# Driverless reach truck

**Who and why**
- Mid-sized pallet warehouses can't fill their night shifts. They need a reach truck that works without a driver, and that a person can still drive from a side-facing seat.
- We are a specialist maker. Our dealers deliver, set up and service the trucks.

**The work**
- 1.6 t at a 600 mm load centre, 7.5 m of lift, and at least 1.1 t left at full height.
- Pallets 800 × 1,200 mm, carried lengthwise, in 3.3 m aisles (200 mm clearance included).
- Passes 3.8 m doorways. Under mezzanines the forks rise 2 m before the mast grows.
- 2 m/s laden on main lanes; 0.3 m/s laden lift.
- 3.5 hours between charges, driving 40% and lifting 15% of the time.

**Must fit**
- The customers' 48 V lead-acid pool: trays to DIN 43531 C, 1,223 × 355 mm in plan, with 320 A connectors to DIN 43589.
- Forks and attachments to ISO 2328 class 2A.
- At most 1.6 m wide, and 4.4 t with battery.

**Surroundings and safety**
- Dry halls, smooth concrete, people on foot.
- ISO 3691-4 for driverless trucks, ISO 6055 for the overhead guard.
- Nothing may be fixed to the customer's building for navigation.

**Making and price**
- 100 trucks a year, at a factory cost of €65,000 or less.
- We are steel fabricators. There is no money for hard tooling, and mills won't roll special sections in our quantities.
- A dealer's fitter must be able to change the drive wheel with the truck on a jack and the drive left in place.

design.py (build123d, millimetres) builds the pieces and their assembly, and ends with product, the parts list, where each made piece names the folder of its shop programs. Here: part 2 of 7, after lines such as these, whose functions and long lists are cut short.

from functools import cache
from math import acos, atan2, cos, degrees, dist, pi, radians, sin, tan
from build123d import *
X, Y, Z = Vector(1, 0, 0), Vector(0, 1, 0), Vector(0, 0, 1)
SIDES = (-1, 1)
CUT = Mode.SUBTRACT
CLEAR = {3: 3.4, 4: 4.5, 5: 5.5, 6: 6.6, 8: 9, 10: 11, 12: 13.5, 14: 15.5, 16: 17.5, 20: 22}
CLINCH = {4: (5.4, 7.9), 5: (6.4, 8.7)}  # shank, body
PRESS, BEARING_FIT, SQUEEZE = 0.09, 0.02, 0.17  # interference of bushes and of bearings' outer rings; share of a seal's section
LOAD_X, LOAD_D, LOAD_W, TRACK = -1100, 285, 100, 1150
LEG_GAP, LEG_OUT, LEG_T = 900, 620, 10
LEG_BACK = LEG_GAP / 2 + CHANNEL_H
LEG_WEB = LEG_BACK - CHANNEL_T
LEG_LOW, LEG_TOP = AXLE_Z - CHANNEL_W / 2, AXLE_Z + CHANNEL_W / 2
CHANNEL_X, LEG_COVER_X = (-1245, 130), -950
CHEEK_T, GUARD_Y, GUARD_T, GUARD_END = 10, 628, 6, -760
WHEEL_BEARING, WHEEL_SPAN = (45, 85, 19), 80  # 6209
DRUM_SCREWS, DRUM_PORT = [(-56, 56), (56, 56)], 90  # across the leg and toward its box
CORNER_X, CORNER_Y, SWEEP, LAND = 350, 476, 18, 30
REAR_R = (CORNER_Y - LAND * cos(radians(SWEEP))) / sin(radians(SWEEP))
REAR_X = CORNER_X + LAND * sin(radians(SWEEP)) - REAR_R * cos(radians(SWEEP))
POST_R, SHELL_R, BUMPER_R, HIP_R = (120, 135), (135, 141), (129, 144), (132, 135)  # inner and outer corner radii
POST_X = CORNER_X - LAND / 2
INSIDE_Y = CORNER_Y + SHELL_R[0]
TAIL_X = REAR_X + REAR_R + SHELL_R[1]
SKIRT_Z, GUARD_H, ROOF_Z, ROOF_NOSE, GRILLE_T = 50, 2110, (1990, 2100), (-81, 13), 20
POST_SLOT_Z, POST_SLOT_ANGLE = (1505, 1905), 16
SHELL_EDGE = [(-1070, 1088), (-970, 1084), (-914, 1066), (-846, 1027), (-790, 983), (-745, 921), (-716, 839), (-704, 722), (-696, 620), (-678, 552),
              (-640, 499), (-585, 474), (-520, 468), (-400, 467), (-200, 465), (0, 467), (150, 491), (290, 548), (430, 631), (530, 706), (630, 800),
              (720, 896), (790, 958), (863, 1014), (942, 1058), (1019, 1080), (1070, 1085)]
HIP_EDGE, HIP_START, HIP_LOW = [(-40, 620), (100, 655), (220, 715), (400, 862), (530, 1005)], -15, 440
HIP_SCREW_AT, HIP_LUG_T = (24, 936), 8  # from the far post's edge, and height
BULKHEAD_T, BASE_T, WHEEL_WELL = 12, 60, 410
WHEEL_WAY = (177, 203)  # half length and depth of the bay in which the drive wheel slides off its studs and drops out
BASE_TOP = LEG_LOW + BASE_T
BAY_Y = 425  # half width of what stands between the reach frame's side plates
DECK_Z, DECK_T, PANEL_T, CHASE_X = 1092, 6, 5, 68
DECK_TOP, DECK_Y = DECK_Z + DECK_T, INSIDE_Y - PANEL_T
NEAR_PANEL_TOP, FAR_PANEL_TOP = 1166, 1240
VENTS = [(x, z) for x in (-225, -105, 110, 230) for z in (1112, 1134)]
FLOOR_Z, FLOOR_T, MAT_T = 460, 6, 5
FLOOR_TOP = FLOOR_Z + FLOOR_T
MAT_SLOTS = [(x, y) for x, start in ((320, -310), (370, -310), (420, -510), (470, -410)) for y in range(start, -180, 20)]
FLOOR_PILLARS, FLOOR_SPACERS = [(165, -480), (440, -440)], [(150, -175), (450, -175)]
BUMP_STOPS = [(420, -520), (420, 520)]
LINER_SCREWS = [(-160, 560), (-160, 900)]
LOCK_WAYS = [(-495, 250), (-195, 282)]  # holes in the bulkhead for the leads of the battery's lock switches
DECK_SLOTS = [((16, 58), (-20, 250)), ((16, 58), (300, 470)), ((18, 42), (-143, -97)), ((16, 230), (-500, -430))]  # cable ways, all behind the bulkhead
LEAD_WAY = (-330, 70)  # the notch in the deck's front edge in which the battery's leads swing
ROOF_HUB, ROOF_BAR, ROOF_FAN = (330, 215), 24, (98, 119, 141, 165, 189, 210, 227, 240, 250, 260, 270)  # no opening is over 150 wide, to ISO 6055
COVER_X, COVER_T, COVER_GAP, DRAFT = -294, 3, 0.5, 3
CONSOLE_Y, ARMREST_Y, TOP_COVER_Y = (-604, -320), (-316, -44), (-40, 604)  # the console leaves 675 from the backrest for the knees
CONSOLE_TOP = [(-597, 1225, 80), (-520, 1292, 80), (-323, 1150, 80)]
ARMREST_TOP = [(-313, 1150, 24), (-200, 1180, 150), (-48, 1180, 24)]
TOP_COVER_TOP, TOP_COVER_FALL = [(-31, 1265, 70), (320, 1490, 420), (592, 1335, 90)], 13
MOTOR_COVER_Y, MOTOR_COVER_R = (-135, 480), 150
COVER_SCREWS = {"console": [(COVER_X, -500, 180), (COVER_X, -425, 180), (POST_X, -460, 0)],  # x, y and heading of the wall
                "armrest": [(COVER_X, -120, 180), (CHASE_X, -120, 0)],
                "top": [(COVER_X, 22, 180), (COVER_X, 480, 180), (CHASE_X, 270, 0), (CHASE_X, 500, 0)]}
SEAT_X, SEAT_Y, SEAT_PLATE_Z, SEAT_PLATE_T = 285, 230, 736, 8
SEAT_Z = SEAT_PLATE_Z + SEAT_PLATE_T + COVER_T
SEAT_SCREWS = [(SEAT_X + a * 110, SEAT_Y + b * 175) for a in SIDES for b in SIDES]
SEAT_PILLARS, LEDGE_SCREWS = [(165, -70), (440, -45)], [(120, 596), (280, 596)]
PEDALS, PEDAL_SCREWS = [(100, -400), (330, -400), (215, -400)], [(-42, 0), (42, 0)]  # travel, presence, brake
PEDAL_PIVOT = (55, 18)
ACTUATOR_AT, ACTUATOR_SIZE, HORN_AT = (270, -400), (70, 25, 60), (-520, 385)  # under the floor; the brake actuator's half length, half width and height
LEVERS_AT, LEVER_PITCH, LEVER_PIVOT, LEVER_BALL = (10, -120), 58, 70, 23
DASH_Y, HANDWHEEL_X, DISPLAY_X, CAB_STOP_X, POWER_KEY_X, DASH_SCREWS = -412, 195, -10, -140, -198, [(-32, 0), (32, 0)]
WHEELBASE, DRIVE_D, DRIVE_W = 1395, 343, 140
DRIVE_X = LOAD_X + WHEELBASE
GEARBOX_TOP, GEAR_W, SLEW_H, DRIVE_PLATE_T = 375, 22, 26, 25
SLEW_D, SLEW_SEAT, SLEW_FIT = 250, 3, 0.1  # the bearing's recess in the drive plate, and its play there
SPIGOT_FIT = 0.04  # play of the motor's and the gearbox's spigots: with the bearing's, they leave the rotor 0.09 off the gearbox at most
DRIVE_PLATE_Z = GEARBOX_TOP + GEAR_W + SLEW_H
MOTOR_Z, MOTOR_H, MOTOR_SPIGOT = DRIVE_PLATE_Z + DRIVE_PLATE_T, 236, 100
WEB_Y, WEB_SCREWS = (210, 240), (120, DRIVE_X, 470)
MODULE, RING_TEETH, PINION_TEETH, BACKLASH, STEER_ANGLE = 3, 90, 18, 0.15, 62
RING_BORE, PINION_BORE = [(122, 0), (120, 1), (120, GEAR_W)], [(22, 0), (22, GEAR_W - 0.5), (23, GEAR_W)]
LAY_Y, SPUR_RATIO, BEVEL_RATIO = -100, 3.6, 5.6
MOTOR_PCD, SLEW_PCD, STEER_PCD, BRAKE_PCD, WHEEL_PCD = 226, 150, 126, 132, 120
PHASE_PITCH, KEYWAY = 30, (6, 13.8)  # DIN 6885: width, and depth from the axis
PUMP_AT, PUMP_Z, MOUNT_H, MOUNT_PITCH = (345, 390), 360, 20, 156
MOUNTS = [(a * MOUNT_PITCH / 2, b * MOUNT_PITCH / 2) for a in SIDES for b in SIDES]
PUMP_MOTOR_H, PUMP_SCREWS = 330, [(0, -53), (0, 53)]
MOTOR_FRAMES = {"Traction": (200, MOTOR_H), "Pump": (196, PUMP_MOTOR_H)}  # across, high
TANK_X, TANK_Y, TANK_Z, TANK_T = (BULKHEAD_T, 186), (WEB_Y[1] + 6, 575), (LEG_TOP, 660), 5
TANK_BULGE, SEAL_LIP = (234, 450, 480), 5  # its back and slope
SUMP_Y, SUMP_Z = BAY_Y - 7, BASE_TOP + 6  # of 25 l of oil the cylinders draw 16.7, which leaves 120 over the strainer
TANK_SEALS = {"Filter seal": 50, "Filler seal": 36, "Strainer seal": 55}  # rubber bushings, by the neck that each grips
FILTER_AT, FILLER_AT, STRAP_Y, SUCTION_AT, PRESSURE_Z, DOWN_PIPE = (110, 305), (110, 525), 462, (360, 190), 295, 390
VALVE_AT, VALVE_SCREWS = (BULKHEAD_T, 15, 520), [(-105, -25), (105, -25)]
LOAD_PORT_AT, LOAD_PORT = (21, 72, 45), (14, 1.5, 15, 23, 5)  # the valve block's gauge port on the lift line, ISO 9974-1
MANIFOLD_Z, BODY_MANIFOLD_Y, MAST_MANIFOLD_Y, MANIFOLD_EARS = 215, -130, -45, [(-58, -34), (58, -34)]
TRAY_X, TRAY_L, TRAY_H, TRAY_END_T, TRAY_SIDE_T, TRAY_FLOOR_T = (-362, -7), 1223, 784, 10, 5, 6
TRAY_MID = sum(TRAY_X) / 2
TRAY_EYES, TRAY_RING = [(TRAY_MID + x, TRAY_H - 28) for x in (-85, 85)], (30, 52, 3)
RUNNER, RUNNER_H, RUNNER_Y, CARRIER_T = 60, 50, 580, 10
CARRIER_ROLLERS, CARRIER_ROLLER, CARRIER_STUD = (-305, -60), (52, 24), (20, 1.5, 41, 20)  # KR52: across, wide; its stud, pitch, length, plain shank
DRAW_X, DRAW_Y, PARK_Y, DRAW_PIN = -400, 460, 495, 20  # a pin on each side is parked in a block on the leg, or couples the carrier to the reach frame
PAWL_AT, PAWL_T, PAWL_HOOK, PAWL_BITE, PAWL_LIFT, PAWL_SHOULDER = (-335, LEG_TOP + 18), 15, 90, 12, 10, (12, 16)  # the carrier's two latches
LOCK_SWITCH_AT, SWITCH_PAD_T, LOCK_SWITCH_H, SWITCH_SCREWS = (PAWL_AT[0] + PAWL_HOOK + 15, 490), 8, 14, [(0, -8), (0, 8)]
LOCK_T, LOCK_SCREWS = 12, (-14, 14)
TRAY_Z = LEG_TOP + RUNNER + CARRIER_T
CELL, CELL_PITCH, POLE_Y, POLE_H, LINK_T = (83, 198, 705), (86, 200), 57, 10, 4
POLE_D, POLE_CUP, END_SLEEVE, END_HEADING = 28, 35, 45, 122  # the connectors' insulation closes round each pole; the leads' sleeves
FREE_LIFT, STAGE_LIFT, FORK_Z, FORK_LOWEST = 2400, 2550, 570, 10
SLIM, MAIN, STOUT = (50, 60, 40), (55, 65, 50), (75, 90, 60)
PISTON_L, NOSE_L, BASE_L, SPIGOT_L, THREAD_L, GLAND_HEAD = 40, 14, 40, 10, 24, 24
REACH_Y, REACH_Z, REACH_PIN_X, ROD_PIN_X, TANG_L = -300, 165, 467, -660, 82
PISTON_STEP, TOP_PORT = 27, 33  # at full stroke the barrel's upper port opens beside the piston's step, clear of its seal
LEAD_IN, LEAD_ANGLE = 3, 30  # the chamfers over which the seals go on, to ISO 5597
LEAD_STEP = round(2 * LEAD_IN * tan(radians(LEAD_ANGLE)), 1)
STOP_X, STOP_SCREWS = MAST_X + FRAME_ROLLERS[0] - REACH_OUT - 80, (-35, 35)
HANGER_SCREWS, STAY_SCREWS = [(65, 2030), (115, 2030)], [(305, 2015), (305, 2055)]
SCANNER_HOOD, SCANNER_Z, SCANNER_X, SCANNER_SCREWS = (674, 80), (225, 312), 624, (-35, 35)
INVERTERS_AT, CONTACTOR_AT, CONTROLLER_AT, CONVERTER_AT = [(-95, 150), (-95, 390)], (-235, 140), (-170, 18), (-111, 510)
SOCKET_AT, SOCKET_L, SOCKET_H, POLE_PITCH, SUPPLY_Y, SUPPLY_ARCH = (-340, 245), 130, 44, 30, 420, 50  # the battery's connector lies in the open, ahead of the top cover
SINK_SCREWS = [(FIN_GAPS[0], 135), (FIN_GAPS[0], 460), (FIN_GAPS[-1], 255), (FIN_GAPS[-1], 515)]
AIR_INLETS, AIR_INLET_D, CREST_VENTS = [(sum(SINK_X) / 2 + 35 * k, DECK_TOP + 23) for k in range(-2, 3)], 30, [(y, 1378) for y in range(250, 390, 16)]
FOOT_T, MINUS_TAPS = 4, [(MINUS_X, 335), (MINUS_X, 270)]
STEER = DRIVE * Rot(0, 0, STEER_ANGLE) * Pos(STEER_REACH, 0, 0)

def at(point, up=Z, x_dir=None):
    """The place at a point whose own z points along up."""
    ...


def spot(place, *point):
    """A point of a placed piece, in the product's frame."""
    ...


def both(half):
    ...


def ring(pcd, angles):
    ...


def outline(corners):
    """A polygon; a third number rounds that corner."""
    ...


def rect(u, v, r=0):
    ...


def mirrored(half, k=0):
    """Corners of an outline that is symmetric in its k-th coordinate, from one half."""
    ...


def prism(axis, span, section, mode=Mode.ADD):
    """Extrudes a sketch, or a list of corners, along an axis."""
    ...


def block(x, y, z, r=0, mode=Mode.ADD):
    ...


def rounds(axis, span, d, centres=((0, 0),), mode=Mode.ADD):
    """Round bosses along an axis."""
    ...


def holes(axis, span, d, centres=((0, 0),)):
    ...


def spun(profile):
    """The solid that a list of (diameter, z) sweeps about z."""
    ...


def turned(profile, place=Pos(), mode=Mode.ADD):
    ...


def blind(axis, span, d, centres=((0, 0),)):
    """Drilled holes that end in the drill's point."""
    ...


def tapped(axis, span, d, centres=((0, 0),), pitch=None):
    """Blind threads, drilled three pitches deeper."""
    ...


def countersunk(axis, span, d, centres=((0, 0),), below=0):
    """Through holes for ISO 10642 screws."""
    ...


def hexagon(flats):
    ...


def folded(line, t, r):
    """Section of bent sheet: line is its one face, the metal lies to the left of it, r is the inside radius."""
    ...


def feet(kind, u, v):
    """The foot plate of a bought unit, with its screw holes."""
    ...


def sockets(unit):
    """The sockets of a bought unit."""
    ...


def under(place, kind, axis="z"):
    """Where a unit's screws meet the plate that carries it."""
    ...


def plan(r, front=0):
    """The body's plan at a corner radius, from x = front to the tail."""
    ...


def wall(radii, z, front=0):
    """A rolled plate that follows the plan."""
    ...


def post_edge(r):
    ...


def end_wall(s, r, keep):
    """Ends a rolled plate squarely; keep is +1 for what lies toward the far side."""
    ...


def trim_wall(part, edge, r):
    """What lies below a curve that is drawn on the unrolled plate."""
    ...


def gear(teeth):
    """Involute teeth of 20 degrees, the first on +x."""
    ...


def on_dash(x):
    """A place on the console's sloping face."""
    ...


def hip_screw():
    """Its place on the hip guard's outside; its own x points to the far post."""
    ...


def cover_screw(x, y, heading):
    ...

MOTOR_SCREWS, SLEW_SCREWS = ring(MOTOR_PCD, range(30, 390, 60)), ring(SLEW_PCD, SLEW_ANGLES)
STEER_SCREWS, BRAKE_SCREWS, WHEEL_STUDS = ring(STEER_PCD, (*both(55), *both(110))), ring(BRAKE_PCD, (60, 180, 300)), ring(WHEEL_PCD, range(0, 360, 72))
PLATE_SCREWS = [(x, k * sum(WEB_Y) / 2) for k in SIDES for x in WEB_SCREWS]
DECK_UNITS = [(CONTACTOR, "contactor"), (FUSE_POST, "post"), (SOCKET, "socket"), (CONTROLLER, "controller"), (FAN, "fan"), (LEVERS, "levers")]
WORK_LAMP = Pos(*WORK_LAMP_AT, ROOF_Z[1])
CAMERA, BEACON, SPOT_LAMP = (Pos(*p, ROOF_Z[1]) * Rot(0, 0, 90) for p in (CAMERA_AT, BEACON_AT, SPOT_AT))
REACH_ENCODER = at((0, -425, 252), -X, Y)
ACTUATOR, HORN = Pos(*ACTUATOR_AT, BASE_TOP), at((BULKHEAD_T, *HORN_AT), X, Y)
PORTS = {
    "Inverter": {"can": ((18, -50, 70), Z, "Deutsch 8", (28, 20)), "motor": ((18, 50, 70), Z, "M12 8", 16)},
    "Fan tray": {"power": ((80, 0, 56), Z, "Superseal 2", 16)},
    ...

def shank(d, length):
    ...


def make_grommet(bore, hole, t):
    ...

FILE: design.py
def make_load_wheel():
    """Iron centre with the brake drum on its inner side, and a polyurethane tread."""
    w, bore, shoulder = LOAD_W / 2, WHEEL_BEARING[1] - BEARING_FIT, WHEEL_SPAN / 2 - WHEEL_BEARING[2]
    with BuildPart() as p:
        turned([(bore, -w), (112, -w), (112, -12), (200, -12), (200, -w), (LOAD_D, -w, 8), (LOAD_D, w, 8), (225, w), (215, w - 10), (125, w - 10), (115, w),
                (bore, w), (bore, shoulder), (76, shoulder), (76, -shoulder), (bore, -shoulder)])
    return p.part


def make_drum_brake():
    """Back plate, two shoes and their wheel cylinder."""
    with BuildPart() as p:
        turned([(118, 0), (196, 0), (196, 5), (199, 5), (199, 36), (178, 36), (178, 5), (118, 5)])
        block(both(28), both(100), (5, 36), mode=CUT)
        rounds("x", both(36), 24, [(78, 16)])
        rounds("z", (0.5 - CHEEK_T, 5), 12, [(0, DRUM_PORT)])
        holes("z", (0, 5), CLEAR[8], DRUM_SCREWS)
    return p.part


def make_reach_stop():
    with BuildPart() as p:
        block((STOP_X - 15, STOP_X + 15), (LEG_WEB - 25, LEG_WEB), both(55))
        holes("y", (LEG_WEB - 25, LEG_WEB), CLEAR[10], [(STOP_X, z) for z in STOP_SCREWS])
    return p.part


# ---------------------------------------------------------------- body

def make_base_plate():
    """The heavy floor of the motor bay."""
    z = (LEG_LOW, BASE_TOP)
    with BuildPart() as p:
        prism("z", z, plan(BUMPER_R[0], POST_X))
        prism("z", z, mirrored([(BULKHEAD_T, BAY_Y), (CHANNEL_X[1], BAY_Y), (CHANNEL_X[1], LEG_BACK), (POST_X - 15, LEG_BACK), (POST_X - 15, LEG_BACK - 6), (POST_X, LEG_BACK - 6)], 1))
        holes("z", z, WHEEL_WELL, [(DRIVE_X, 0)])
        block((DRIVE_X - WHEEL_WAY[0], DRIVE_X + WHEEL_WAY[0]), (0, WHEEL_WAY[1]), z, 20, CUT)
        tapped("z", (LEG_LOW, LEG_LOW + 26), 12, BUMP_STOPS)
        tapped("z", (BASE_TOP, BASE_TOP - 12), 5, under(ACTUATOR, "actuator"))
    return p.part


def make_bump_stop():
    with BuildPart() as p:
        turned([(CLEAR[12], 0), (60, 0), (60, 32), (52, 36), (20, 36), (20, 20), (CLEAR[12], 20)])
    return p.part


def make_bulkhead():
    x = (0, BULKHEAD_T)
    with BuildPart() as p:
        prism("x", x, mirrored([(BAY_Y, LEG_LOW), (BAY_Y, LEG_TOP), (INSIDE_Y, LEG_TOP), (INSIDE_Y, DECK_Z)]))
        prism("x", x, rect((BODY_MANIFOLD_Y - 47, BODY_MANIFOLD_Y + 47), (MANIFOLD_Z - 47, MANIFOLD_Z + 47), 2), CUT)
        prism("x", x, rect((REACH_Y - 42, REACH_Y + 42), (REACH_Z - 40, REACH_Z + 105), 25), CUT)
        holes("x", x, 26, [(-40, 145)])  # for the mast's cable
        holes("x", x, 8, [(BODY_MANIFOLD_Y + y, MANIFOLD_Z + z) for y, z in MANIFOLD_EARS] + [(VALVE_AT[1] + y, VALVE_AT[2] + z) for y, z in VALVE_SCREWS])
        holes("x", x, 6, [(STRAP_Y, TANK_Z[1] + 25), *LINER_SCREWS])
        holes("x", x, 20, LOCK_WAYS)
        holes("x", x, 5, under(REACH_ENCODER, "box", "x") + under(HORN, "horn", "x"))
    return p.part


def make_bumper():
    with BuildPart() as p:
        wall(BUMPER_R, (SKIRT_Z, LEG_TOP), POST_X)
        with BuildSketch(Plane.YZ.offset(TAIL_X - 60)):  # the arch behind the drive wheel
            add(outline(mirrored([(193, SKIRT_Z - 10), (145, SKIRT_Z + 25)])))
        with BuildSketch(Plane.YZ.offset(TAIL_X + 20)):
            add(outline(mirrored([(203, SKIRT_Z - 10), (152.5, SKIRT_Z + 25)])))
        loft(mode=CUT)
    return p.part


def make_shell():
    with BuildPart() as p:
        wall(SHELL_R, (LEG_TOP, DECK_TOP + 20))
        trim_wall(p.part, SHELL_EDGE, sum(SHELL_R) / 2)
        holes("x", (TAIL_X - 10, TAIL_X), 24, [(0, SCANNER_Z[1] + PORTS["Safety scanner"]["safe"][0][2])])
    return p.part


def make_hip_guard():
    r = sum(HIP_R) / 2
    with BuildPart() as p:
        wall(HIP_R, (HIP_LOW, DECK_Z), POST_X)
        end_wall(HIP_START, r, 1)
        end_wall(post_edge(r), r, -1)
        trim_wall(p.part, HIP_EDGE, r)
        turned(rect((0, CLEAR[6]), both(6)), hip_screw(), CUT)
    return p.part


def make_hip_lug():
    """Stands on the far post's edge, behind the hip guard's top corner."""
    with BuildPart() as p:
        block((-9, HIP_SCREW_AT[0]), both(10), (-HIP_LUG_T, 0))
        holes("z", (-HIP_LUG_T, 0), 6)
    return p.part


def make_post():
    """Rolled round about z, with its middle on +x, so that one piece serves both corners."""
    half, high = (90 - SWEEP) / 2, POST_SLOT_Z[1] - POST_SLOT_Z[0]
    section = outline(rect(POST_R, (LEG_TOP, GUARD_H)))
    with BuildPart() as p:
        revolve(Plane.XZ.rotated((0, 0, -half)) * section, Axis.Z, 2 * half)
        for k in SIDES:
            edge = Plane.XZ.rotated((0, 0, k * half))
            extrude(edge * section, LAND / 2, dir=edge.z_dir * -k)
        for x, r in ((100, 12.5), (150, 15)):
            with BuildSketch(Plane.YZ.offset(x)), Locations((0, sum(POST_SLOT_Z) / 2)):
                RectangleRounded(2 * x * tan(radians(POST_SLOT_ANGLE)), high, r)
        loft(mode=CUT)
    return p.part


def side_panel(top, low, r):
    prism("y", (0, PANEL_T), [(COVER_X, DECK_Z), (BULKHEAD_T, DECK_Z), (BULKHEAD_T, 1020), (POST_X - 60, low), (POST_X, low), (POST_X, top, r), (COVER_X, top, 30)])


def make_near_panel():
    with BuildPart() as p:
        side_panel(NEAR_PANEL_TOP, 780, 0)
    return p.part


def make_far_panel():
    with BuildPart() as p:
        side_panel(FAR_PANEL_TOP, 860, 70)
        with BuildSketch(Plane.XZ), Locations(*VENTS):
            SlotOverall(105, 11)
        extrude(amount=-PANEL_T, mode=CUT)
    return p.part


def make_deck():
    z = (DECK_Z, DECK_TOP)
    with BuildPart() as p:
        prism("z", z, [(TRAY_X[0], -DECK_Y, 15), (POST_X, -DECK_Y), (POST_X, CONSOLE_Y[1], 70), (CHASE_X, CONSOLE_Y[1], 5), (CHASE_X, DECK_Y), (TRAY_X[0], DECK_Y, 15)])
        for x, y in DECK_SLOTS:
            block(x, y, z, 10, CUT)
        block((TRAY_X[0] - 30, COVER_X - 6), LEAD_WAY, z, 20, CUT)
        holes("z", z, 5, [c for unit in DECK_UNITS for c in under(*unit)] + SINK_SCREWS)
    return p.part


def make_cover_tab():
    """x = 0 is the cover's outside at its rim."""
    high, x = 34, -COVER_T / cos(radians(DRAFT))
    with BuildPart() as p:
        prism("y", both(12), folded([(x - 22, 0), (x, 0), (x - high * tan(radians(DRAFT)), high)], 3, 3))
        turned(rect((0, CLINCH[5][0]), (-10, 0)), Pos(0, 0, -DECK_TOP) * cover_screw(0, 0, 0), CUT)
    return p.part


def make_roof_band():
    r = sum(POST_R) / 2
    with BuildPart() as p:
        wall(POST_R, ROOF_Z, POST_X)
        for k in SIDES:
            end_wall(k * post_edge(r), r, -k)
    return p.part


def make_roof_side():
    t = POST_R[1] - POST_R[0]
    with BuildPart() as p:
        prism("y", (0, t), [(ROOF_NOSE[1], ROOF_Z[0], 20), (POST_X - 25, ROOF_Z[0], 20), (POST_X - 8, ROOF_Z[0] - 30), (POST_X, ROOF_Z[0] - 30), (POST_X, ROOF_Z[1]), (ROOF_NOSE[0] - 8, ROOF_Z[1], 4)])
        holes("y", (0, t), 10, HANGER_SCREWS + STAY_SCREWS)
    return p.part


def make_roof_front():
    """A flat bar that leans forward between the roof's sides."""
    with BuildPart() as p:
        block((0, 10), both(CORNER_Y + POST_R[0]), (0, 120))
    return p.part


def make_roof_grille():
    """Bars that fan out from above the driver's head, so that he sees the forks between them."""
    z = (ROOF_Z[1] - GRILLE_T, ROOF_Z[1])
    with BuildSketch() as openings:
        add(outline([(-15, -560, 30), (330, -560), (380, -330, 60), (435, -250, 60), (452, 100, 200), (440, 400, 60), (380, 560, 40), (-15, 560, 30)]))
        with Locations(ROOF_HUB):
            for angle in ROOF_FAN:
                Rectangle(2 * CORNER_Y, ROOF_BAR, rotation=angle, align=(Align.MIN, Align.CENTER), mode=CUT)
            Rectangle(CORNER_X, 4 * ROOF_BAR, align=(Align.MIN, Align.CENTER), mode=CUT)
        fillet([v for v in openings.vertices() if dist((v.X, v.Y), ROOF_HUB) < 150 or v.X > ROOF_HUB[0] and v.Y < -CORNER_Y], 5)
    with BuildPart() as p:
        prism("z", z, plan(POST_R[0], -44))
        prism("z", z, openings.sketch, CUT)
        holes("z", z, 5, under(WORK_LAMP, "work lamp") + under(CAMERA, "small") + under(BEACON, "small") + under(SPOT_LAMP, "lamp"))
    return p.part


def make_drive_web():
    t = WEB_Y[1] - WEB_Y[0]
    with BuildPart() as p:
        prism("y", (0, t), [(BULKHEAD_T, BASE_TOP), (510, BASE_TOP), (510, DRIVE_PLATE_Z), (80, DRIVE_PLATE_Z), (80, 330, 20), (BULKHEAD_T, 330)])
        tapped("z", (DRIVE_PLATE_Z, DRIVE_PLATE_Z - 30), 14, [(x, t / 2) for x in WEB_SCREWS])
    return p.part


def make_cylinder_lug(foot):
    """One of the two lugs at each end of the reach cylinder."""
    with BuildPart() as p:
        prism("y", (0, 15), mirrored([(45, foot - REACH_Z), (26, 28, 22)]))
        holes("y", (0, 15), 20.2)
    return p.part


def make_tank_shelf():
    with BuildPart() as p:
        prism("x", TANK_X, folded([(SUMP_Y, SUMP_Z + 45), (SUMP_Y, SUMP_Z), (TANK_Y[0], SUMP_Z), (TANK_Y[0], SUMP_Z + 45)], 6, 8))
    return p.part


def make_pump_bracket():
    t, x = 8, (PUMP_AT[0] - 105, PUMP_AT[0] + 105)
    with BuildPart() as p:
        prism("x", x, folded([(LEG_BACK - 2, BASE_TOP), (LEG_BACK - 2, PUMP_Z), (WEB_Y[1], PUMP_Z)], t, 10))
        holes("z", (PUMP_Z - t, PUMP_Z), 160, [PUMP_AT])
        holes("z", (PUMP_Z - t, PUMP_Z), 8, [(PUMP_AT[0] + u, PUMP_AT[1] + v) for u, v in MOUNTS])
        prism("y", (LEG_BACK - 20, LEG_BACK), [(PUMP_AT[0] + u, z, 12) for u, z in mirrored([(22, 175), (60, 290)])], CUT)
    return p.part


def make_pillar(length):
    with BuildPart() as p:
        rounds("z", (-length, 0), 25)
        tapped("z", (0, -22), 8)
    return p.part


def motor_cover_plan(inset):
    """Round toward the entry; it runs on past the cover's two open ends."""
    r, tail = MOTOR_COVER_R - inset, REAR_R + BUMPER_R[0] - inset
    y = MOTOR_COVER_Y[0] + MOTOR_COVER_R
    centre = Vector(REAR_X + ((tail - r) ** 2 - y**2) ** 0.5, y)
    meet, far = centre + (centre - Vector(REAR_X, 0)).normalized() * r, MOTOR_COVER_Y[1] + 70
    end = (REAR_X + (tail**2 - far**2) ** 0.5, far)
    with BuildSketch(mode=Mode.PRIVATE) as s:
        with BuildLine():
            Polyline(end, (0, far), (0, y - r), (centre.X, y - r))
            RadiusArc((centre.X, y - r), meet, -r)
            RadiusArc(meet, end, -tail)
        make_face()
    return s.sketch


def floor(z, inset):
    prism("z", z, plan(POST_R[0] - 2, BULKHEAD_T + 2))
    with BuildSketch(mode=Mode.PRIVATE) as sill:
        add(plan(SHELL_R[0] - 1, POST_X))
        Rectangle(2 * TAIL_X, 2 * CORNER_Y, mode=Mode.INTERSECT)
    prism("z", z, sill.sketch)
    block((0, TAIL_X), (HIP_START - 25, INSIDE_Y), z, mode=CUT)
    prism("z", z, motor_cover_plan(inset), CUT)


def make_floor_plate():
    z = (FLOOR_Z, FLOOR_TOP)
    with BuildPart() as p:
        floor(z, 4)
        countersunk("z", z[::-1], 8, FLOOR_PILLARS + FLOOR_SPACERS)
        holes("z", z, 44, PEDALS)
        holes("z", z, 5, [(x + u, y + v) for x, y in PEDALS for u, v in PEDAL_SCREWS])
    return p.part

def make_floor_mat():
    z = (FLOOR_TOP, FLOOR_TOP + MAT_T)
    with BuildPart() as p:
        floor(z, 0)
        for x, y in PEDALS:
            block((x - 52, x + 52), (y - 72, y + 72), z, 6, CUT)
        with BuildSketch(Plane.XY.offset(FLOOR_TOP)), Locations(*MAT_SLOTS):  # the tread at the entry
            SlotOverall(40, 8)
        extrude(amount=MAT_T, mode=CUT)
    return p.part


def make_seat_ledge():
    with BuildPart() as p:
        block((90, 310), (INSIDE_Y - 30, INSIDE_Y), (SEAT_PLATE_Z - 20, SEAT_PLATE_Z))
        holes("z", (SEAT_PLATE_Z - 20, SEAT_PLATE_Z), 8, LEDGE_SCREWS)
    return p.part


def make_seat_plate():
    z = (SEAT_PLATE_Z, SEAT_PLATE_Z + SEAT_PLATE_T)
    with BuildPart() as p:
        prism("z", z, [(CHASE_X + 4, -86, 5), (430, -86, 40), (495, -20, 60), (470, 350, 200), (420, 560, 40), (325, 575, 10), (325, INSIDE_Y - 2, 5), (CHASE_X + 4, INSIDE_Y - 2, 5)])
        block((0, FILLER_AT[0] + 50), (FILLER_AT[1] - 42, FILLER_AT[1] + 45), z, 25, CUT)  # for the oil filler
        countersunk("z", z[::-1], 8, SEAT_PILLARS + LEDGE_SCREWS)
        holes("z", z, 8, SEAT_SCREWS)
    return p.part


def make_cab_liner():
    """Closes the cable chase behind the bulkhead."""
    y = MOTOR_COVER_Y[0] - 3
    with BuildPart() as p:
        prism("z", (FLOOR_TOP + MAT_T + 2, DECK_Z - 2), folded([(BULKHEAD_T + 2, y - 36), (BULKHEAD_T + 2, y), (CHASE_X, y), (CHASE_X, DECK_Y - 4)], 2, 2))
        block((CHASE_X - 5, CHASE_X), (y + 25, DECK_Y), (FLOOR_Z, SEAT_Z), mode=CUT)
        block((0, CHASE_X - 16), (y - 40, y + 5), (DECK_Z - 140, DECK_Z), mode=CUT)  # the way of the console's loom
        holes("x", (BULKHEAD_T, BULKHEAD_T + 2), CLEAR[6], LINER_SCREWS)
    return p.part


def make_knee_panel():
    y = CONSOLE_Y[1] - 25
    with BuildPart() as p:
        prism("x", (CHASE_X, POST_X - 4), folded([(-585, 860), (y, 980), (y, DECK_Z), (y - 37, DECK_Z)], 2, 2))
    return p.part


# ---------------------------------------------------------------- covers

def hood(top, y, rear, edge, inset, low, fall=0):
    """A cover's form: its section drawn along x, with drafted and rounded ends. inset gives the inside."""
    depth, lean = 200, tan(radians(DRAFT))
    with BuildSketch(mode=Mode.PRIVATE) as s:
        add(outline([(y[0] - depth * lean, DECK_TOP - depth), *top, (y[1] + depth * lean, DECK_TOP - depth)]))
        if inset:
            offset(amount=-inset, kind=Kind.INTERSECTION)
    with BuildPart(mode=Mode.PRIVATE) as p:
        extrude(Plane.YZ.offset(COVER_X - 20) * s.sketch, rear - COVER_X + 80, dir=(cos(radians(fall)), 0, -sin(radians(fall))))
        for x, k in ((COVER_X, 1), (rear, -1)):
            split(bisect_by=Plane((x, 0, DECK_TOP), z_dir=(k, 0, -lean)).offset(inset))
        ends = [f for f in p.faces().filter_by(GeomType.PLANE) if abs(f.normal_at().X) > 0.9]
        fillet([e for f in ends for e in f.edges().sort_by(Axis.Z)[1:]], edge - inset)
        split(bisect_by=Plane.XY.offset(low))
    return p.part


def console_form(inset, low):
    return hood(CONSOLE_TOP, CONSOLE_Y, POST_X, 75, inset, low)


def armrest_form(inset, low):
    return hood(ARMREST_TOP, ARMREST_Y, CHASE_X, 20, inset, low)


def top_cover_form(inset, low):
    return hood(TOP_COVER_TOP, TOP_COVER_Y, CHASE_X, 45, inset, low, TOP_COVER_FALL)


def motor_cover_form(inset, low):
    with BuildPart(mode=Mode.PRIVATE) as p:
        extrude(Plane.XY.offset(FLOOR_Z - 10) * motor_cover_plan(inset), SEAT_Z - inset - FLOOR_Z + 10, dir=Z)
        draft(p.faces().filter_by(lambda f: abs(f.normal_at().Z) < 0.1), Plane.XY.offset(FLOOR_TOP), DRAFT)
        fillet(p.faces().sort_by(Axis.Z)[-1].edges(), 32 - inset)
        split(bisect_by=Plane.XY.offset(low))
    return p.part


def cover(form, low, screws=()):
    add(form(0, low))
    add(form(COVER_T, low - 1), mode=CUT)
    for screw in screws:
        turned(rect((0, CLEAR[6]), both(6)), cover_screw(*screw), CUT)


def make_console():
    with BuildPart() as p:
        cover(console_form, DECK_TOP + COVER_GAP, COVER_SCREWS["console"])
        for x in (HANDWHEEL_X, DISPLAY_X):
            turned(rect((0, 42), both(6)), on_dash(x), CUT)
            for screw in DASH_SCREWS:
                turned(rect((0, CLEAR[5]), both(6)), on_dash(x) * Pos(*screw), CUT)
        for x in (CAB_STOP_X, POWER_KEY_X):
            turned(rect((0, 22.5), both(6)), on_dash(x), CUT)
    return p.part


def make_armrest():
    with BuildPart() as p:
        cover(armrest_form, DECK_TOP + COVER_GAP, COVER_SCREWS["armrest"])
        holes("z", (DECK_TOP + 50, DECK_TOP + 100), 36, [(LEVERS_AT[0], LEVERS_AT[1] + y) for y in both(LEVER_PITCH / 2)])
    return p.part


def make_top_cover():
    with BuildPart() as p:
        cover(top_cover_form, DECK_TOP + COVER_GAP, COVER_SCREWS["top"])
        holes("z", (DECK_TOP + 150, DECK_TOP + 350), 40, [CONVERTER_AT])
        holes("y", (TOP_COVER_Y[1] - 12, TOP_COVER_Y[1]), AIR_INLET_D, AIR_INLETS)  # behind the far panel's slots
        holes("x", (COVER_X, COVER_X + 40), 8, CREST_VENTS)  # warm air and any gas leave at the top
        holes("x", (COVER_X - 5, COVER_X + 10), SUPPLY_ARCH, [(SUPPLY_Y, DECK_TOP)])  # an arch in the rim for the supply leads
    return p.part


def make_motor_cover():
    with BuildPart() as p:
        cover(motor_cover_form, FLOOR_TOP + MAT_T)
        block((CHASE_X + 2, TAIL_X), (-INSIDE_Y, MOTOR_COVER_Y[1]), (FLOOR_Z, DECK_Z), mode=Mode.INTERSECT)
        holes("z", (SEAT_Z - 5, SEAT_Z), 11, SEAT_SCREWS)
    return p.part


# ---------------------------------------------------------------- seat and controls

def make_seat():
    """Suspension seat: foot plate, bellows, cushion and backrest. It faces -y, and stands empty at the top of its stroke: a driver sits about 100 lower."""
    backrest = [(250, 185, 330, 90), (340, 185, 390, 120), (450, 200, 385, 115), (560, 225, 340, 95), (615, 238, 290, 75), (638, 243, 210, 40)]  # z, y, wide, thick
    with BuildPart() as p:
        block(both(130), both(190), (0, 6), 15)
        for fold in range(4):
            for rise, inset in ((0, 14), (7, 4), (16, 0), (29, 0), (38, 4), (45, 14)):
                with BuildSketch(Plane.XY.offset(6 + 45 * fold + rise)):
                    RectangleRounded(370 - 2 * inset, 320 - 2 * inset, 60 - inset)
            loft(ruled=True)
        with BuildPart() as cushion:
            prism("x", both(210), [(-250, 186), (210, 186), (210, 275), (60, 270, 400), (-250, 312)])
            fillet(cushion.edges().filter_by(Axis.Z), 80)
            fillet([e for e in cushion.edges() if e.bounding_box().min.Z > 260 and not (e.geom_type == GeomType.LINE and abs(e.center().X) < 1 and abs(e.center().Y) < 200)], 35)
        for z, y, wide, thick in backrest:
            with BuildSketch(Plane.XY.offset(z)), Locations((0, y)):
                RectangleRounded(wide, thick, thick * 0.45)
        loft()
        holes("z", (0, 6), CLEAR[8], [(x - SEAT_X, y - SEAT_Y) for x, y in SEAT_SCREWS])
    return p.part


def make_steering_sensor():
    with BuildPart() as p:
        turned([(0, -14), (40, -14), (40, 0), (110, 0), (100, 14), (20.2, 14), (20.2, -8), (0, -8)])
        holes("z", (0, 11), 5, DASH_SCREWS)
        sockets("Steering sensor")
    return p.part


def make_handwheel():
    with BuildPart() as p:
        turned([(0, -8), (20, -8), (20, 16), (150, 18), (196, 20, 10), (196, 46, 11), (156, 46, 6), (140, 30), (70, 30), (56, 40, 6), (0, 40)])
        turned([(0, 28), (16, 28), (16, 52), (40, 60, 6), (40, 80, 10), (0, 80)], Pos(40, 40))
    return p.part


def make_display():
    with BuildPart() as p:
        block(both(85), both(55), (0, 18), 14)
        block(both(68), both(38), (16, 18), 4, CUT)
        holes("z", (0, 11), 5, DASH_SCREWS)
        sockets("Display")
    return p.part


def make_lever_base():
    with BuildPart() as p:
        feet("levers", 45, 52)
        block((32, 45), both(14), (0, FOOT_T), mode=CUT)
        block(both(30), both(52), (FOOT_T, LEVER_PIVOT + 8), 5)
        with Locations(*[(0, y, LEVER_PIVOT) for y in both(LEVER_PITCH / 2)]):
            Sphere(LEVER_BALL / 2 + 0.1, mode=CUT)
        sockets("Lever base")
    return p.part


def make_lever():
    """One works lift and reach and has the direction switch in its knob, the other tilt, sideshift and the horn."""
    with BuildPart() as p:
        turned([(0, 0), (10, 0), (10, 35), (22, 45), (26, 85, 5), (13, 85), (13, 89, 1), (0, 89)])
        turned([(0, 15), (14, 15), (32, 23), (20, 27), (26, 30), (15, 34), (19, 37), (0, 41)])  # its gaiter moves with it
        Sphere(LEVER_BALL / 2)
    return p.part


def pedal_base():
    block(both(50), both(70), (0, FOOT_T), 5)
    holes("z", (0, FOOT_T), CLEAR[5], PEDAL_SCREWS)
    for x in ((-42, -32.2), (32.2, 42)):
        prism("x", x, rect((42, 68), (0, 30), 3))
    holes("x", both(42), 8.1, [PEDAL_PIVOT])


def make_pedal_base():
    with BuildPart() as p:
        pedal_base()
        sockets("Pedal base")
    return p.part


def make_master_cylinder():
    """The brake pedal's base, with its cylinder below the floor."""
    with BuildPart() as p:
        pedal_base()
        turned([(0, 0), (40, 0), (40, -50), (32, -55), (32, -110), (0, -110)])
        sockets("Master cylinder")
    return p.part


def make_brake_actuator():
    """Without current its spring puts 60 bar on the load wheels' drums; a shuttle valve lets the pedal's pressure through at any time."""
    x, y, z = ACTUATOR_SIZE
    with BuildPart() as p:
        case("Brake actuator", "actuator", (x, 42), (x, y), z)
        turned([(0, z), (84, z), (84, z + 90, 8), (0, z + 90)])
    return p.part


def make_horn():
    with BuildPart() as p:
        feet("horn", 57, 12)
        turned([(0, FOOT_T), (76, FOOT_T), (82, 28), (82, 34, 2), (56, 34), (56, 38), (0, 40)])
        sockets("Horn")
    return p.part


def make_treadle():
    with BuildPart() as p:
        prism("x", both(32), folded([(0, 4), (-118, 58)], 8, 0))
        rounds("x", both(32), 20)
        rounds("x", both(42), 8)
    return p.part


# ---------------------------------------------------------------- drive unit

def make_drive_plate():
    """The slewing bearing's recess and both motors' seats are cut in one set-up."""
    z = (DRIVE_PLATE_Z, MOTOR_Z)
    with BuildPart() as p:
        block((84, 510), both(WEB_Y[1] + 4), z, 15)
        holes("z", z, MOTOR_SPIGOT, [(DRIVE_X, 0)])
        holes("z", (z[0], z[0] + SLEW_SEAT), SLEW_D, [(DRIVE_X, 0)])
        holes("z", z, 70, [tuple(STEER.position)[:2]])
        holes("z", z, CLEAR[10], [(DRIVE_X + x, y) for x, y in MOTOR_SCREWS])
        holes("z", z, CLEAR[14], PLATE_SCREWS)
        holes("z", z, 8, [tuple(spot(STEER, *c))[:2] for c in STEER_SCREWS] + FLOOR_SPACERS)
    return p.part


def make_gearbox():
    """The housing swivels with the wheel: a spur stage above it, a bevel stage beside it."""
    axle, z = at((0, 0, DRIVE_D / 2), Y), (DRIVE_D + 4, GEARBOX_TOP)
    with BuildPart() as p:
        rounds("z", z, 196)
        rounds("z", z, 172, [(0, LAY_Y)])
        rounds("z", (GEARBOX_TOP, GEARBOX_TOP + GEAR_W + 8), 120 - SPIGOT_FIT)
        prism("y", (-138, -74), mirrored([(85, DRIVE_D / 2), (50, z[0])]))
        turned([(0, -146), (150, -146), (200, -138), (200, -74), (130, -74), (110, -4), (0, -4)], axle)
        turned([(0, -134), (40.2, -134), (40.2, -120), (176, -120), (176, -78), (60.2, -78), (60.2, -4), (0, -4)], axle, CUT)
        turned([(0, 230), (36, 230), (36, 270), (25.2, 270), (25.2, 352.8), (160, 352.8), (160, 369.2), (0, 369.2)], Pos(0, LAY_Y), CUT)
        holes("z", (352.8, DRIVE_PLATE_Z), 44)
        holes("z", (GEARBOX_TOP - 22, GEARBOX_TOP), 10, SLEW_SCREWS)
    return p.part


def make_gearbox_pinion():
    with BuildPart() as p:
        turned([(0, 353), (43, 353), (43, 371), (43.8, 371), (43.8, 400), (25, 400), (25, 372), (0, 372)])
    return p.part


def make_gearbox_layshaft():
    with BuildPart() as p:
        turned([(0, 234), (22, 234), (30, 256), (25, 256), (25, 353), (156, 353), (156, 369), (0, 369)])
    return p.part


def make_gearbox_hub():
    """Crown wheel, axle, wheel flange and studs."""
    with BuildPart() as p:
        turned([(0, -133.8), (40, -133.8), (40, -88.5), (124, -88.5), (168, -84.5), (168, -78.2), (60, -78.2), (60, -3), (150, -3), (150, 15), (79.9, 15), (79.9, 28), (0, 28)])
        rounds("z", (15, 52), 14, WHEEL_STUDS)
    return p.part


def make_drive_wheel():
    w = DRIVE_W / 2
    with BuildPart() as p:
        turned([(80, 15), (220, 15), (235, -w), (DRIVE_D, -w, 14), (DRIVE_D, w, 14), (235, w), (220, 33), (80, 33)])
        holes("z", (15, 33), CLEAR[14], WHEEL_STUDS)
    return p.part


def gear_blank(teeth, bore):
    """A gear before its teeth are cut."""
    return spun([*bore, (MODULE * (teeth + 2), GEAR_W), (MODULE * (teeth + 2), 0)])


def make_ring_gear():
    with BuildPart() as p:
        extrude(gear(RING_TEETH), GEAR_W, dir=Z)
        turned([(0, 0), *RING_BORE, (0, GEAR_W)], mode=CUT)
        holes("z", (0, GEAR_W), CLEAR[10], SLEW_SCREWS)
    return p.part


def make_steering_pinion():
    with BuildPart() as p:
        extrude(gear(PINION_TEETH), GEAR_W, dir=Z)
        turned([(0, 0), *PINION_BORE, (0, GEAR_W)], mode=CUT)
        block((0, KEYWAY[1]), both(KEYWAY[0] / 2), (0, GEAR_W), mode=CUT)
    return p.part


def make_slewing_inner_ring():
    with BuildPart() as p:
        turned([(120, 0), (184, 0), (184, 9), (192, 13), (184, 17), (184, SLEW_H - 3), (120, SLEW_H - 3)])
        holes("z", (0, SLEW_H), CLEAR[10], SLEW_SCREWS)
        holes("z", (12, SLEW_H), 18, SLEW_SCREWS)
    return p.part


def make_slewing_outer_ring():
    d, top = SLEW_D - SLEW_FIT, SLEW_H + SLEW_SEAT
    with BuildPart() as p:
        turned([(184.2, 3), (d, 3), (d, top - 0.5), (d - 1, top), (184.2, top), (184.2, 17), (192.2, 13), (184.2, 9)])
        holes("z", (0, top), 10, MOTOR_SCREWS)
    return p.part


def phase_row(x):
    return [(x, k * PHASE_PITCH) for k in (-1, 0, 1)]


def motor_frame(d, high):
    """Stator pack with tie rods, a slotted end shield and a board for the three phases toward -x."""
    turned([(0, 0), (d, 0), (d, 30), (d - 14, 30), (d - 14, high - 70), (d, high - 70), (d, high, 8), (0, high)])
    rounds("z", (30, high - 70), 8, ring(d - 10, range(20, 380, 90)))
    with Locations((0, 0, high - 35)), PolarLocations(d / 2, 16, -135, 288):
        Box(14, 12, 44, mode=CUT)
    block((-d / 2 - 28, -d / 2 + 12), both(48), (high - 45, high - 20), 4)
    rounds("z", (high - 20, high - 4), 8, phase_row(-d / 2 - 14))


def make_traction_motor():
    with BuildPart() as p:
        motor_frame(*MOTOR_FRAMES["Traction"])
        with Locations((0, 0, 6)), PolarLocations(MOTOR_PCD / 2 - 10, 6, 30):
            Box(44, 28, 12)
        holes("z", (0, 12), CLEAR[10], MOTOR_SCREWS)
        rounds("z", (-10, 0), MOTOR_SPIGOT - SPIGOT_FIT)
        turned([(0, -10), (30.1, -10), (30.1, 35), (111, 35), (111, 195), (30.1, 195), (30.1, MOTOR_H), (0, MOTOR_H)], mode=CUT)
        holes("z", (MOTOR_H - 16, MOTOR_H), 6, BRAKE_SCREWS)
        for point, out, _, _ in PORTS["Traction motor"].values():
            turned(rect((0, 24), (-25, -12)), at(point, out))
        sockets("Traction motor")
    return p.part


def make_traction_rotor():
    tip = 372 - MOTOR_Z
    with BuildPart() as p:
        turned([(0, tip), (25, tip), (25, tip + 28), (30, tip + 28), (30, 35.2), (110, 35.2), (110, 194.8), (30, 194.8), (30, MOTOR_H), (0, MOTOR_H)])
        prism("z", (MOTOR_H, MOTOR_H + 16), hexagon(22))
    return p.part


def make_parking_brake():
    with BuildPart() as p:
        turned([(40, 0), (152, 0), (152, 42, 3), (50, 42), (50, 13.45), (118, 13.45), (118, 5), (40, 5)])
        holes("z", (0, 42), CLEAR[6], BRAKE_SCREWS)
        sockets("Parking brake")
    return p.part


def make_brake_disc():
    with BuildPart() as p:
        rounds("z", (5.2, 13.2), 114)
        prism("z", (5, 14), hexagon(22.1), CUT)
    return p.part


def make_steering_motor():
    """Planetary gearhead, motor, and its controller with the angle sensor on top."""
    with BuildPart() as p:
        turned([(0, -20), (69.9, -20), (69.9, 0), (84, 0), (84, 85), (100, 90), (100, 200), (104, 200), (104, 262, 8), (0, 262)])
        block((-42, 48), both(70), (0, 10), 12)
        holes("z", (-20, 40), 28.1)
        holes("z", (0, 10), CLEAR[8], STEER_SCREWS)
        for z in (100, 112, 176, 188):
            turned(rect((92, 104), (z, z + 6)), mode=CUT)
        sockets("Steering motor")
    return p.part


def make_steering_shaft():
    seat = GEARBOX_TOP - MOTOR_Z
    with BuildPart() as p:
        turned([(0, seat + 0.5), (21.98, seat + 0.5), (21.98, seat + GEAR_W), (28, seat + GEAR_W), (28, 39.9), (0, 39.9)])
        block((0, 13.5), both(2.99), (seat + 2, seat + GEAR_W - 2))
        holes("z", (seat, seat + 22), 8)
    return p.part


# ---------------------------------------------------------------- hydraulic supply

def make_pump_motor():
    with BuildPart() as p:
        motor_frame(*MOTOR_FRAMES["Pump"])
        block(both(94), both(94), (0, 10), 16)
        holes("z", (0, 10), CLEAR[8], MOUNTS)
        holes("z", (0, 20), 8, PUMP_SCREWS)
        holes("z", (0, 30), 36.6)
        sockets("Pump motor")
    return p.part


def make_gear_pump():
    y, z = SUCTION_AT[0] - PUMP_AT[1], SUCTION_AT[1] - PUMP_Z - MOUNT_H
    with BuildPart() as p:
        block(both(28), both(66), (-14, 0), 20)
        block(both(45), both(42), (-125, -14), 14)
        rounds("z", (0, 6), 36.5)
        rounds("z", (6, 28), 17)
        holes("z", (-14, 0), CLEAR[8], PUMP_SCREWS)
        block(both(22), (-40, y + 30), (z - 24, -125), 2)  # flanged suction elbow
        rounds("x", (-40, -10), 42, [(y, z)])
        block((-42, -10), (-66, -30), (-105, -65), 5)  # flanged pressure elbow
    return p.part


def make_rubber_mount():
    with BuildPart() as p:
        rounds("z", (0, MOUNT_H), 30)
        rounds("z", (-8, MOUNT_H + 20), 8)
    return p.part


def tank_form(inset):
    """It stands on the far leg, and its sump reaches down beside the leg. inset gives the inside."""
    (front, back), (low, top), (bulge, start, end), r = TANK_X, TANK_Z, TANK_BULGE, 22
    with BuildSketch(mode=Mode.PRIVATE) as s:
        add(outline([(front, SUMP_Z), (back, SUMP_Z), (back, start, r), (bulge, end, r), (bulge, top), (front, top)]))
        if inset:
            offset(amount=-inset)
    with BuildPart(mode=Mode.PRIVATE) as p:
        prism("y", (TANK_Y[0] + inset, TANK_Y[1] - inset), s.sketch)
        prism("x", (0, bulge), rect((SUMP_Y - inset, LEG_OUT), (0, low + inset), r + inset), CUT)
        fillet([e for e in p.edges() if len({tuple(round(v, 3) for v in f.normal_at(e @ 0.5)) for f in p.faces() if e in f.edges()}) > 1], 18 - inset)
    return p.part


def make_tank():
    filter_d, filler_d, strainer_d = (neck + 5 for neck in TANK_SEALS.values())
    with BuildPart() as p:
        add(tank_form(0))
        add(tank_form(TANK_T), mode=CUT)
        holes("z", (TANK_Z[1] - 10, TANK_Z[1]), filter_d, [FILTER_AT])
        holes("z", (TANK_Z[1] - 10, TANK_Z[1]), filler_d, [FILLER_AT])
        holes("x", (TANK_X[1] - 10, TANK_X[1]), strainer_d, [SUCTION_AT])
    return p.part


def make_tank_seal(name):
    """Squeezed by a fifth between the tank's hole and the barbed neck."""
    return make_grommet(TANK_SEALS[name] - 1.2, TANK_SEALS[name] + 5, TANK_T)


def make_tank_strap():
    with BuildPart() as p:
        prism("y", (STRAP_Y - 15, STRAP_Y + 15), folded([(BULKHEAD_T, TANK_Z[1] + 40), (BULKHEAD_T, TANK_Z[1]), (TANK_BULGE[0], TANK_Z[1]), (TANK_BULGE[0], TANK_Z[1] - 60)], 3, 3))
        holes("x", (0, 20), CLEAR[6], [(STRAP_Y, TANK_Z[1] + 25)])
    return p.part


def make_return_filter():
    """Its down pipe ends in a diffuser under the lowest oil level."""
    with BuildPart() as p:
        turned([(0, -DOWN_PIPE), (34, -DOWN_PIPE), (34, -170), (46, -170), (46, -22), (51, -14), (50, -13), (50, 0), (80, 0), (80, 8), (68, 10), (68, 45), (78, 45), (78, 54), (40, 64), (0, 64)])
        rounds("y", (-46, 0), 30, [(0, 26)])
        holes("x", both(17), 18, [(0, z - DOWN_PIPE) for z in (14, 38)])
    return p.part


def make_filler_cap():
    with BuildPart() as p:
        turned([(0, -90), (6, -90), (6, -30), (32, -30), (37, -14), (36, -13), (36, 0), (48, 0), (48, 6), (36, 8), (36, 30), (56, 30), (56, 55, 5), (0, 55)])
    return p.part


def make_suction_strainer():
    with BuildPart() as p:
        turned([(0, -155), (52, -155), (52, -22), (56, -14), (55, -13), (55, 0), (68, 0), (68, 4), (42, 4), (42, 9), (0, 9)])
    return p.part


def make_valve_block():
    """Three pairs of solenoids: lift and lower, reach out and in, auxiliary A and B; x = 0 is its back."""
    with BuildPart() as p:
        block((0, 80), both(120), both(45), 3)
        rounds("z", (45, 100), 34, [(x, y) for x in (21, 59) for y in (-70, -20, 30)])
        holes("x", (0, 80), CLEAR[8], VALVE_SCREWS)
        holes("z", (LOAD_PORT_AT[2], LOAD_PORT_AT[2] - LOAD_PORT[2]), LOAD_PORT[0], [LOAD_PORT_AT[:2]])
        sockets("Valve block")
    return p.part


def make_load_sensor():
    """Weighs the load by the pressure in the lift cylinders."""
    with BuildPart() as p:
        port_stud(LOAD_PORT)
        prism("z", (3, 13), hexagon(22))
        rounds("z", (13, 44), 21)
        sockets("Load sensor")
    return p.part


def make_manifold():
    """Leads three hose lines through a plate; x = 0 is the face of its flange."""
    with BuildPart() as p:
        block((-88, 42), both(45), both(45), 2)
        prism("x", (0, 8), rect(both(70), (-45, -23), 4))
        holes("x", (0, 8), CLEAR[8], MANIFOLD_EARS)
    return p.part


# ---------------------------------------------------------------- battery

def make_carrier_runner():
    """Its rear end stops against the bulkhead. The rollers' holes go through, so that one piece serves both sides."""
    with BuildPart() as p:
        block((TRAY_X[0], 0), both(RUNNER / 2), (RUNNER - RUNNER_H, RUNNER))
        holes("y", both(RUNNER / 2), CARRIER_STUD[0], [(x, CARRIER_ROLLER[0] / 2) for x in CARRIER_ROLLERS])
        tapped("x", (TRAY_X[0], TRAY_X[0] + 22), 10, [(y, RUNNER / 2) for y in LOCK_SCREWS])
    return p.part


def make_carrier_stud():
    """The fixed part of a cam follower; z = 0 is the runner's face."""
    (d, _, length, _), wide = CARRIER_STUD, CARRIER_ROLLER[1]
    with BuildPart() as p:
        turned([(0, wide + 1.6), (36, wide + 1.6), (36, wide + 0.9), (28, wide + 0.9), (28, 0.7), (36, 0.7), (36, 0), (d, 0), *shank(d, length)])
        prism("z", (wide - 5, wide + 2), hexagon(10), CUT)
    return p.part


def make_carrier_guide():
    """Runs along the leg's inner edge."""
    with BuildPart() as p:
        block((TRAY_X[0], -70), (0, 10), (-15, RUNNER))
        holes("y", (0, 10), 10, [(PAWL_AT[0], PAWL_AT[1] - LEG_TOP)])
    return p.part


def make_battery_latch():
    """Its hook rides over the catch and falls in behind it, level with the pivot. Only a draw pin in the reach frame's eye holds its tail down."""
    x, z, tail = PAWL_HOOK, PAWL_BITE / 2, DRAW_X - PAWL_AT[0]
    with BuildPart() as p:
        prism("y", (0, PAWL_T), [(tail - 13, 33, 3), (tail - 13, 21, 3), (tail + 15, 21, 10), (-12, -15, 12), (14, -15, 12), (24, z, 8), (x, z, 1), (x, -z, 1), (x + 20, -z, 6),
                                 (x + 39, 17, 3), (x, 22, 30), (-20, 22, 20), (tail + 25, 33, 20)])
        holes("y", (0, PAWL_T), PAWL_SHOULDER[0] + 0.2)
    return p.part


def make_latch_catch():
    """Welded on the leg, with a ramp toward the mast; its origin is the latch's pivot."""
    x, low, top = PAWL_HOOK - 0.5, LEG_TOP - PAWL_AT[1], PAWL_BITE / 2
    with BuildPart() as p:
        prism("y", (0, PAWL_T), [(x - 62, low), (x, low), (x, top, 1.5), (x - 25, top, 10), (x - 62, low + 3)])
    return p.part


def make_shoulder_screw():
    """ISO 7379, with an M10 thread."""
    d, length = PAWL_SHOULDER
    with BuildPart() as p:
        turned([(0, 9), (17, 9), (18, 8.5), (18, 0), (d, 0), (d, -length), (10, -length), *shank(10, length + 16)])
        prism("z", (4, 9), hexagon(6), CUT)
    return p.part


def make_switch_pad():
    with BuildPart() as p:
        block(both(15), both(17), (-SWITCH_PAD_T, 0))
        holes("z", (-SWITCH_PAD_T, 0), 5, SWITCH_SCREWS)
    return p.part


def make_lock_switch():
    """Its end faces the latch's hook, and sees it only when it is down behind the catch."""
    with BuildPart() as p:
        block(both(13), both(22), (0, LOCK_SWITCH_H), 2)
        holes("z", (0, LOCK_SWITCH_H), CLEAR[5], SWITCH_SCREWS)
        sockets("Lock switch")
    return p.part


def make_park_block():
    with BuildPart() as p:
        block(both(20), both(17.5), (0, RUNNER - 5))
        holes("z", (0, RUNNER), DRAW_PIN + 1)
    return p.part


def make_draw_pin():
    with BuildPart() as p:
        turned([(0, -45), (DRAW_PIN - 6, -45), (DRAW_PIN, -39), (DRAW_PIN, 0), (26, 0), (26, 34), (24, 35), (0, 35)])
        turned(rect((18, 26), (8, 26)), mode=CUT)  # finger grip
    return p.part


def make_carrier_plate():
    z = (TRAY_Z - CARRIER_T, TRAY_Z)
    with BuildPart() as p:
        block(TRAY_X, both(TRAY_L / 2 + 1), z)
        for k in SIDES:
            block((DRAW_X - 25, TRAY_MID), sorted((k * (DRAW_Y - 21), k * (PARK_Y + 25))), z, 12)
            holes("z", z, DRAW_PIN + 1, [(DRAW_X, k * DRAW_Y), (DRAW_X, k * PARK_Y)])
    return p.part


def make_carrier_cheek():
    low, nose = LEG_TOP + 4, 347
    with BuildPart() as p:
        prism("y", (0, 6), [(TRAY_X[0], low, 12), (TRAY_X[1], low, 3), (TRAY_X[1], TRAY_Z + 4, 3), (-170, TRAY_Z + 4, 80), (-285, nose, 80), (TRAY_X[0], nose, 6)])
    return p.part


def make_battery_lock():
    """Keeps the battery on its carrier."""
    with BuildPart() as p:
        prism("x", (-LOCK_T, 0), rect(both(RUNNER / 2), (8, 115), 8))
        holes("x", (-LOCK_T, 0), CLEAR[10], [(y, RUNNER / 2) for y in LOCK_SCREWS])
    return p.part


def make_tray_end():
    with BuildPart() as p:
        prism("y", (0, TRAY_END_T), [(TRAY_X[0], 0), (TRAY_X[1], 0), (TRAY_X[1], TRAY_H + 6, 14), (TRAY_X[0], TRAY_H + 6, 14)])
        holes("y", (0, TRAY_END_T), TRAY_RING[0], TRAY_EYES)
    return p.part


def make_tray_side():
    with BuildPart() as p:
        block((0, TRAY_SIDE_T), both(TRAY_L / 2 - TRAY_END_T), (0, TRAY_H - 10))
    return p.part


def make_tray_floor():
    with BuildPart() as p:
        block((TRAY_X[0] + TRAY_SIDE_T, TRAY_X[1] - TRAY_SIDE_T), both(TRAY_L / 2 - TRAY_END_T), (0, TRAY_FLOOR_T))
    return p.part


def make_cell():
    poles = [(0, y) for y in both(POLE_Y)]
    with BuildPart() as p:
        block(both(CELL[0] / 2), both(CELL[1] / 2), (0, CELL[2]))
        rounds("z", (CELL[2], CELL[2] + POLE_H), POLE_D, poles)
        rounds("z", (CELL[2], CELL[2] + 22), 36)
        holes("z", (CELL[2] - 14, CELL[2] + POLE_H), 10, poles)
    return p.part

def pole_cups(centres):
    """A connector's eyes, each in a rubber cup that reaches down round the pole and up round the screw's head."""
    low, top = 1 - POLE_H, LINK_T + 5
    rounds("z", (low, top), POLE_CUP, centres)
    for z in ((low, 0), (LINK_T, 2 * top)):
        holes("z", z, POLE_D + 0.2, centres)
    holes("z", (0, LINK_T), CLEAR[10], centres)


def make_cell_link():
    with BuildPart() as p:
        block(both(29), both(10), (0, 16), 4)
        pole_cups([(x, 0) for x in both(CELL_PITCH[0] / 2)])
    return p.part


def make_end_connector():
    """Moulded onto a battery lead, which leaves along +x."""
    with BuildPart() as p:
        rounds("x", (POLE_D / 2 + 1, END_SLEEVE), 22, [(0, LINK_T)])
        pole_cups([(0, 0)])
    return p.part


def make_pole_screw():
    """Its head is moulded over with plastic."""
    with BuildPart() as p:
        turned([(0, 5), (POLE_D, 5), (POLE_D, 0), (10, 0), *shank(10, 22)])
        prism("z", (5, 11), hexagon(22))
    return p.part


# ---------------------------------------------------------------- cylinders
# z = 0 is where the piston rests on the base.

def barrel_end(stroke):
    return PISTON_L + stroke + NOSE_L


def make_barrel(size, stroke, port):
    """Cylinder tube, sold with its bore honed to H8. The upper port takes the rod side's oil or, on the free-lift cylinder, a breather."""
    (bore, outside, _), end = size, barrel_end(stroke)
    with BuildPart() as p:
        turned([(bore, -SPIGOT_L), (outside, -SPIGOT_L), (outside, end), (bore + LEAD_STEP, end), (bore, end - LEAD_IN)])
        holes("x", (0, size[1]), port, [(0, stroke + TOP_PORT)])
    return p.part


def make_main_barrel():
    """Cylinder tube, sold with its bore honed to H8. No seal runs in it."""
    with BuildPart() as p:
        turned(rect(MAIN[:2], (-SPIGOT_L, barrel_end(STAGE_LIFT))))
    return p.part


def make_breather():
    with BuildPart() as p:
        prism("z", (0, 4), hexagon(8))
        rounds("z", (-5, 0), 5)
        holes("z", (-5, 4), 2)
    return p.part


def make_port_elbow():
    with BuildPart() as p:
        block((SLIM[1] / 2 - 3, SLIM[1] / 2 + 30), both(10), both(10))
        holes("z", both(10), SLIM[1])
        holes("x", (0, SLIM[1] / 2 + 23), 7)
        holes("z", (-10, 0), 6.5, [(SLIM[1] / 2 + 19, 0)])
    return p.part


def cylinder_base(size, foot_d, foot_l, length=BASE_L):
    bore, outside, _ = size
    low = -length - foot_l
    turned([(0, low), (foot_d - 2, low), (foot_d, low + 1), (foot_d, -length), (outside, -length), (outside, -SPIGOT_L), (bore - 0.2, -SPIGOT_L), (bore - 0.2, -1), (bore - 2.2, 0), (0, 0)])


def side_port(size, point):
    """A threaded port in the flank, with the spot face that its union seals on, and the passage up to the piston."""
    (d, pitch, depth, face, passage), (x, _, z) = size, point
    blind("z", (0, z - 4), passage + 2)
    blind("x", (x, 0), passage, [(0, z)])
    holes("x", (x, x + 5), face, [(0, z)])
    tapped("x", (x, x - depth), d, [(0, z)], pitch)


def port_stud(size):
    """ISO 9974-2 stud end; z = 0 is its shoulder with the soft seal."""
    d, pitch, depth, face, _ = size
    turned([(0, 3), (face - 1.5, 3), (face - 1.5, 0), (d, 0), *shank(d, depth - 2 * pitch)])


def make_union(size, length):
    d, _, depth, face, passage = size
    with BuildPart() as p:
        port_stud(size)
        prism("z", (3, length - 10), hexagon(face - 1))
        rounds("z", (length - 10, length), d)
        holes("z", (-depth, length), passage - 1)
    return p.part
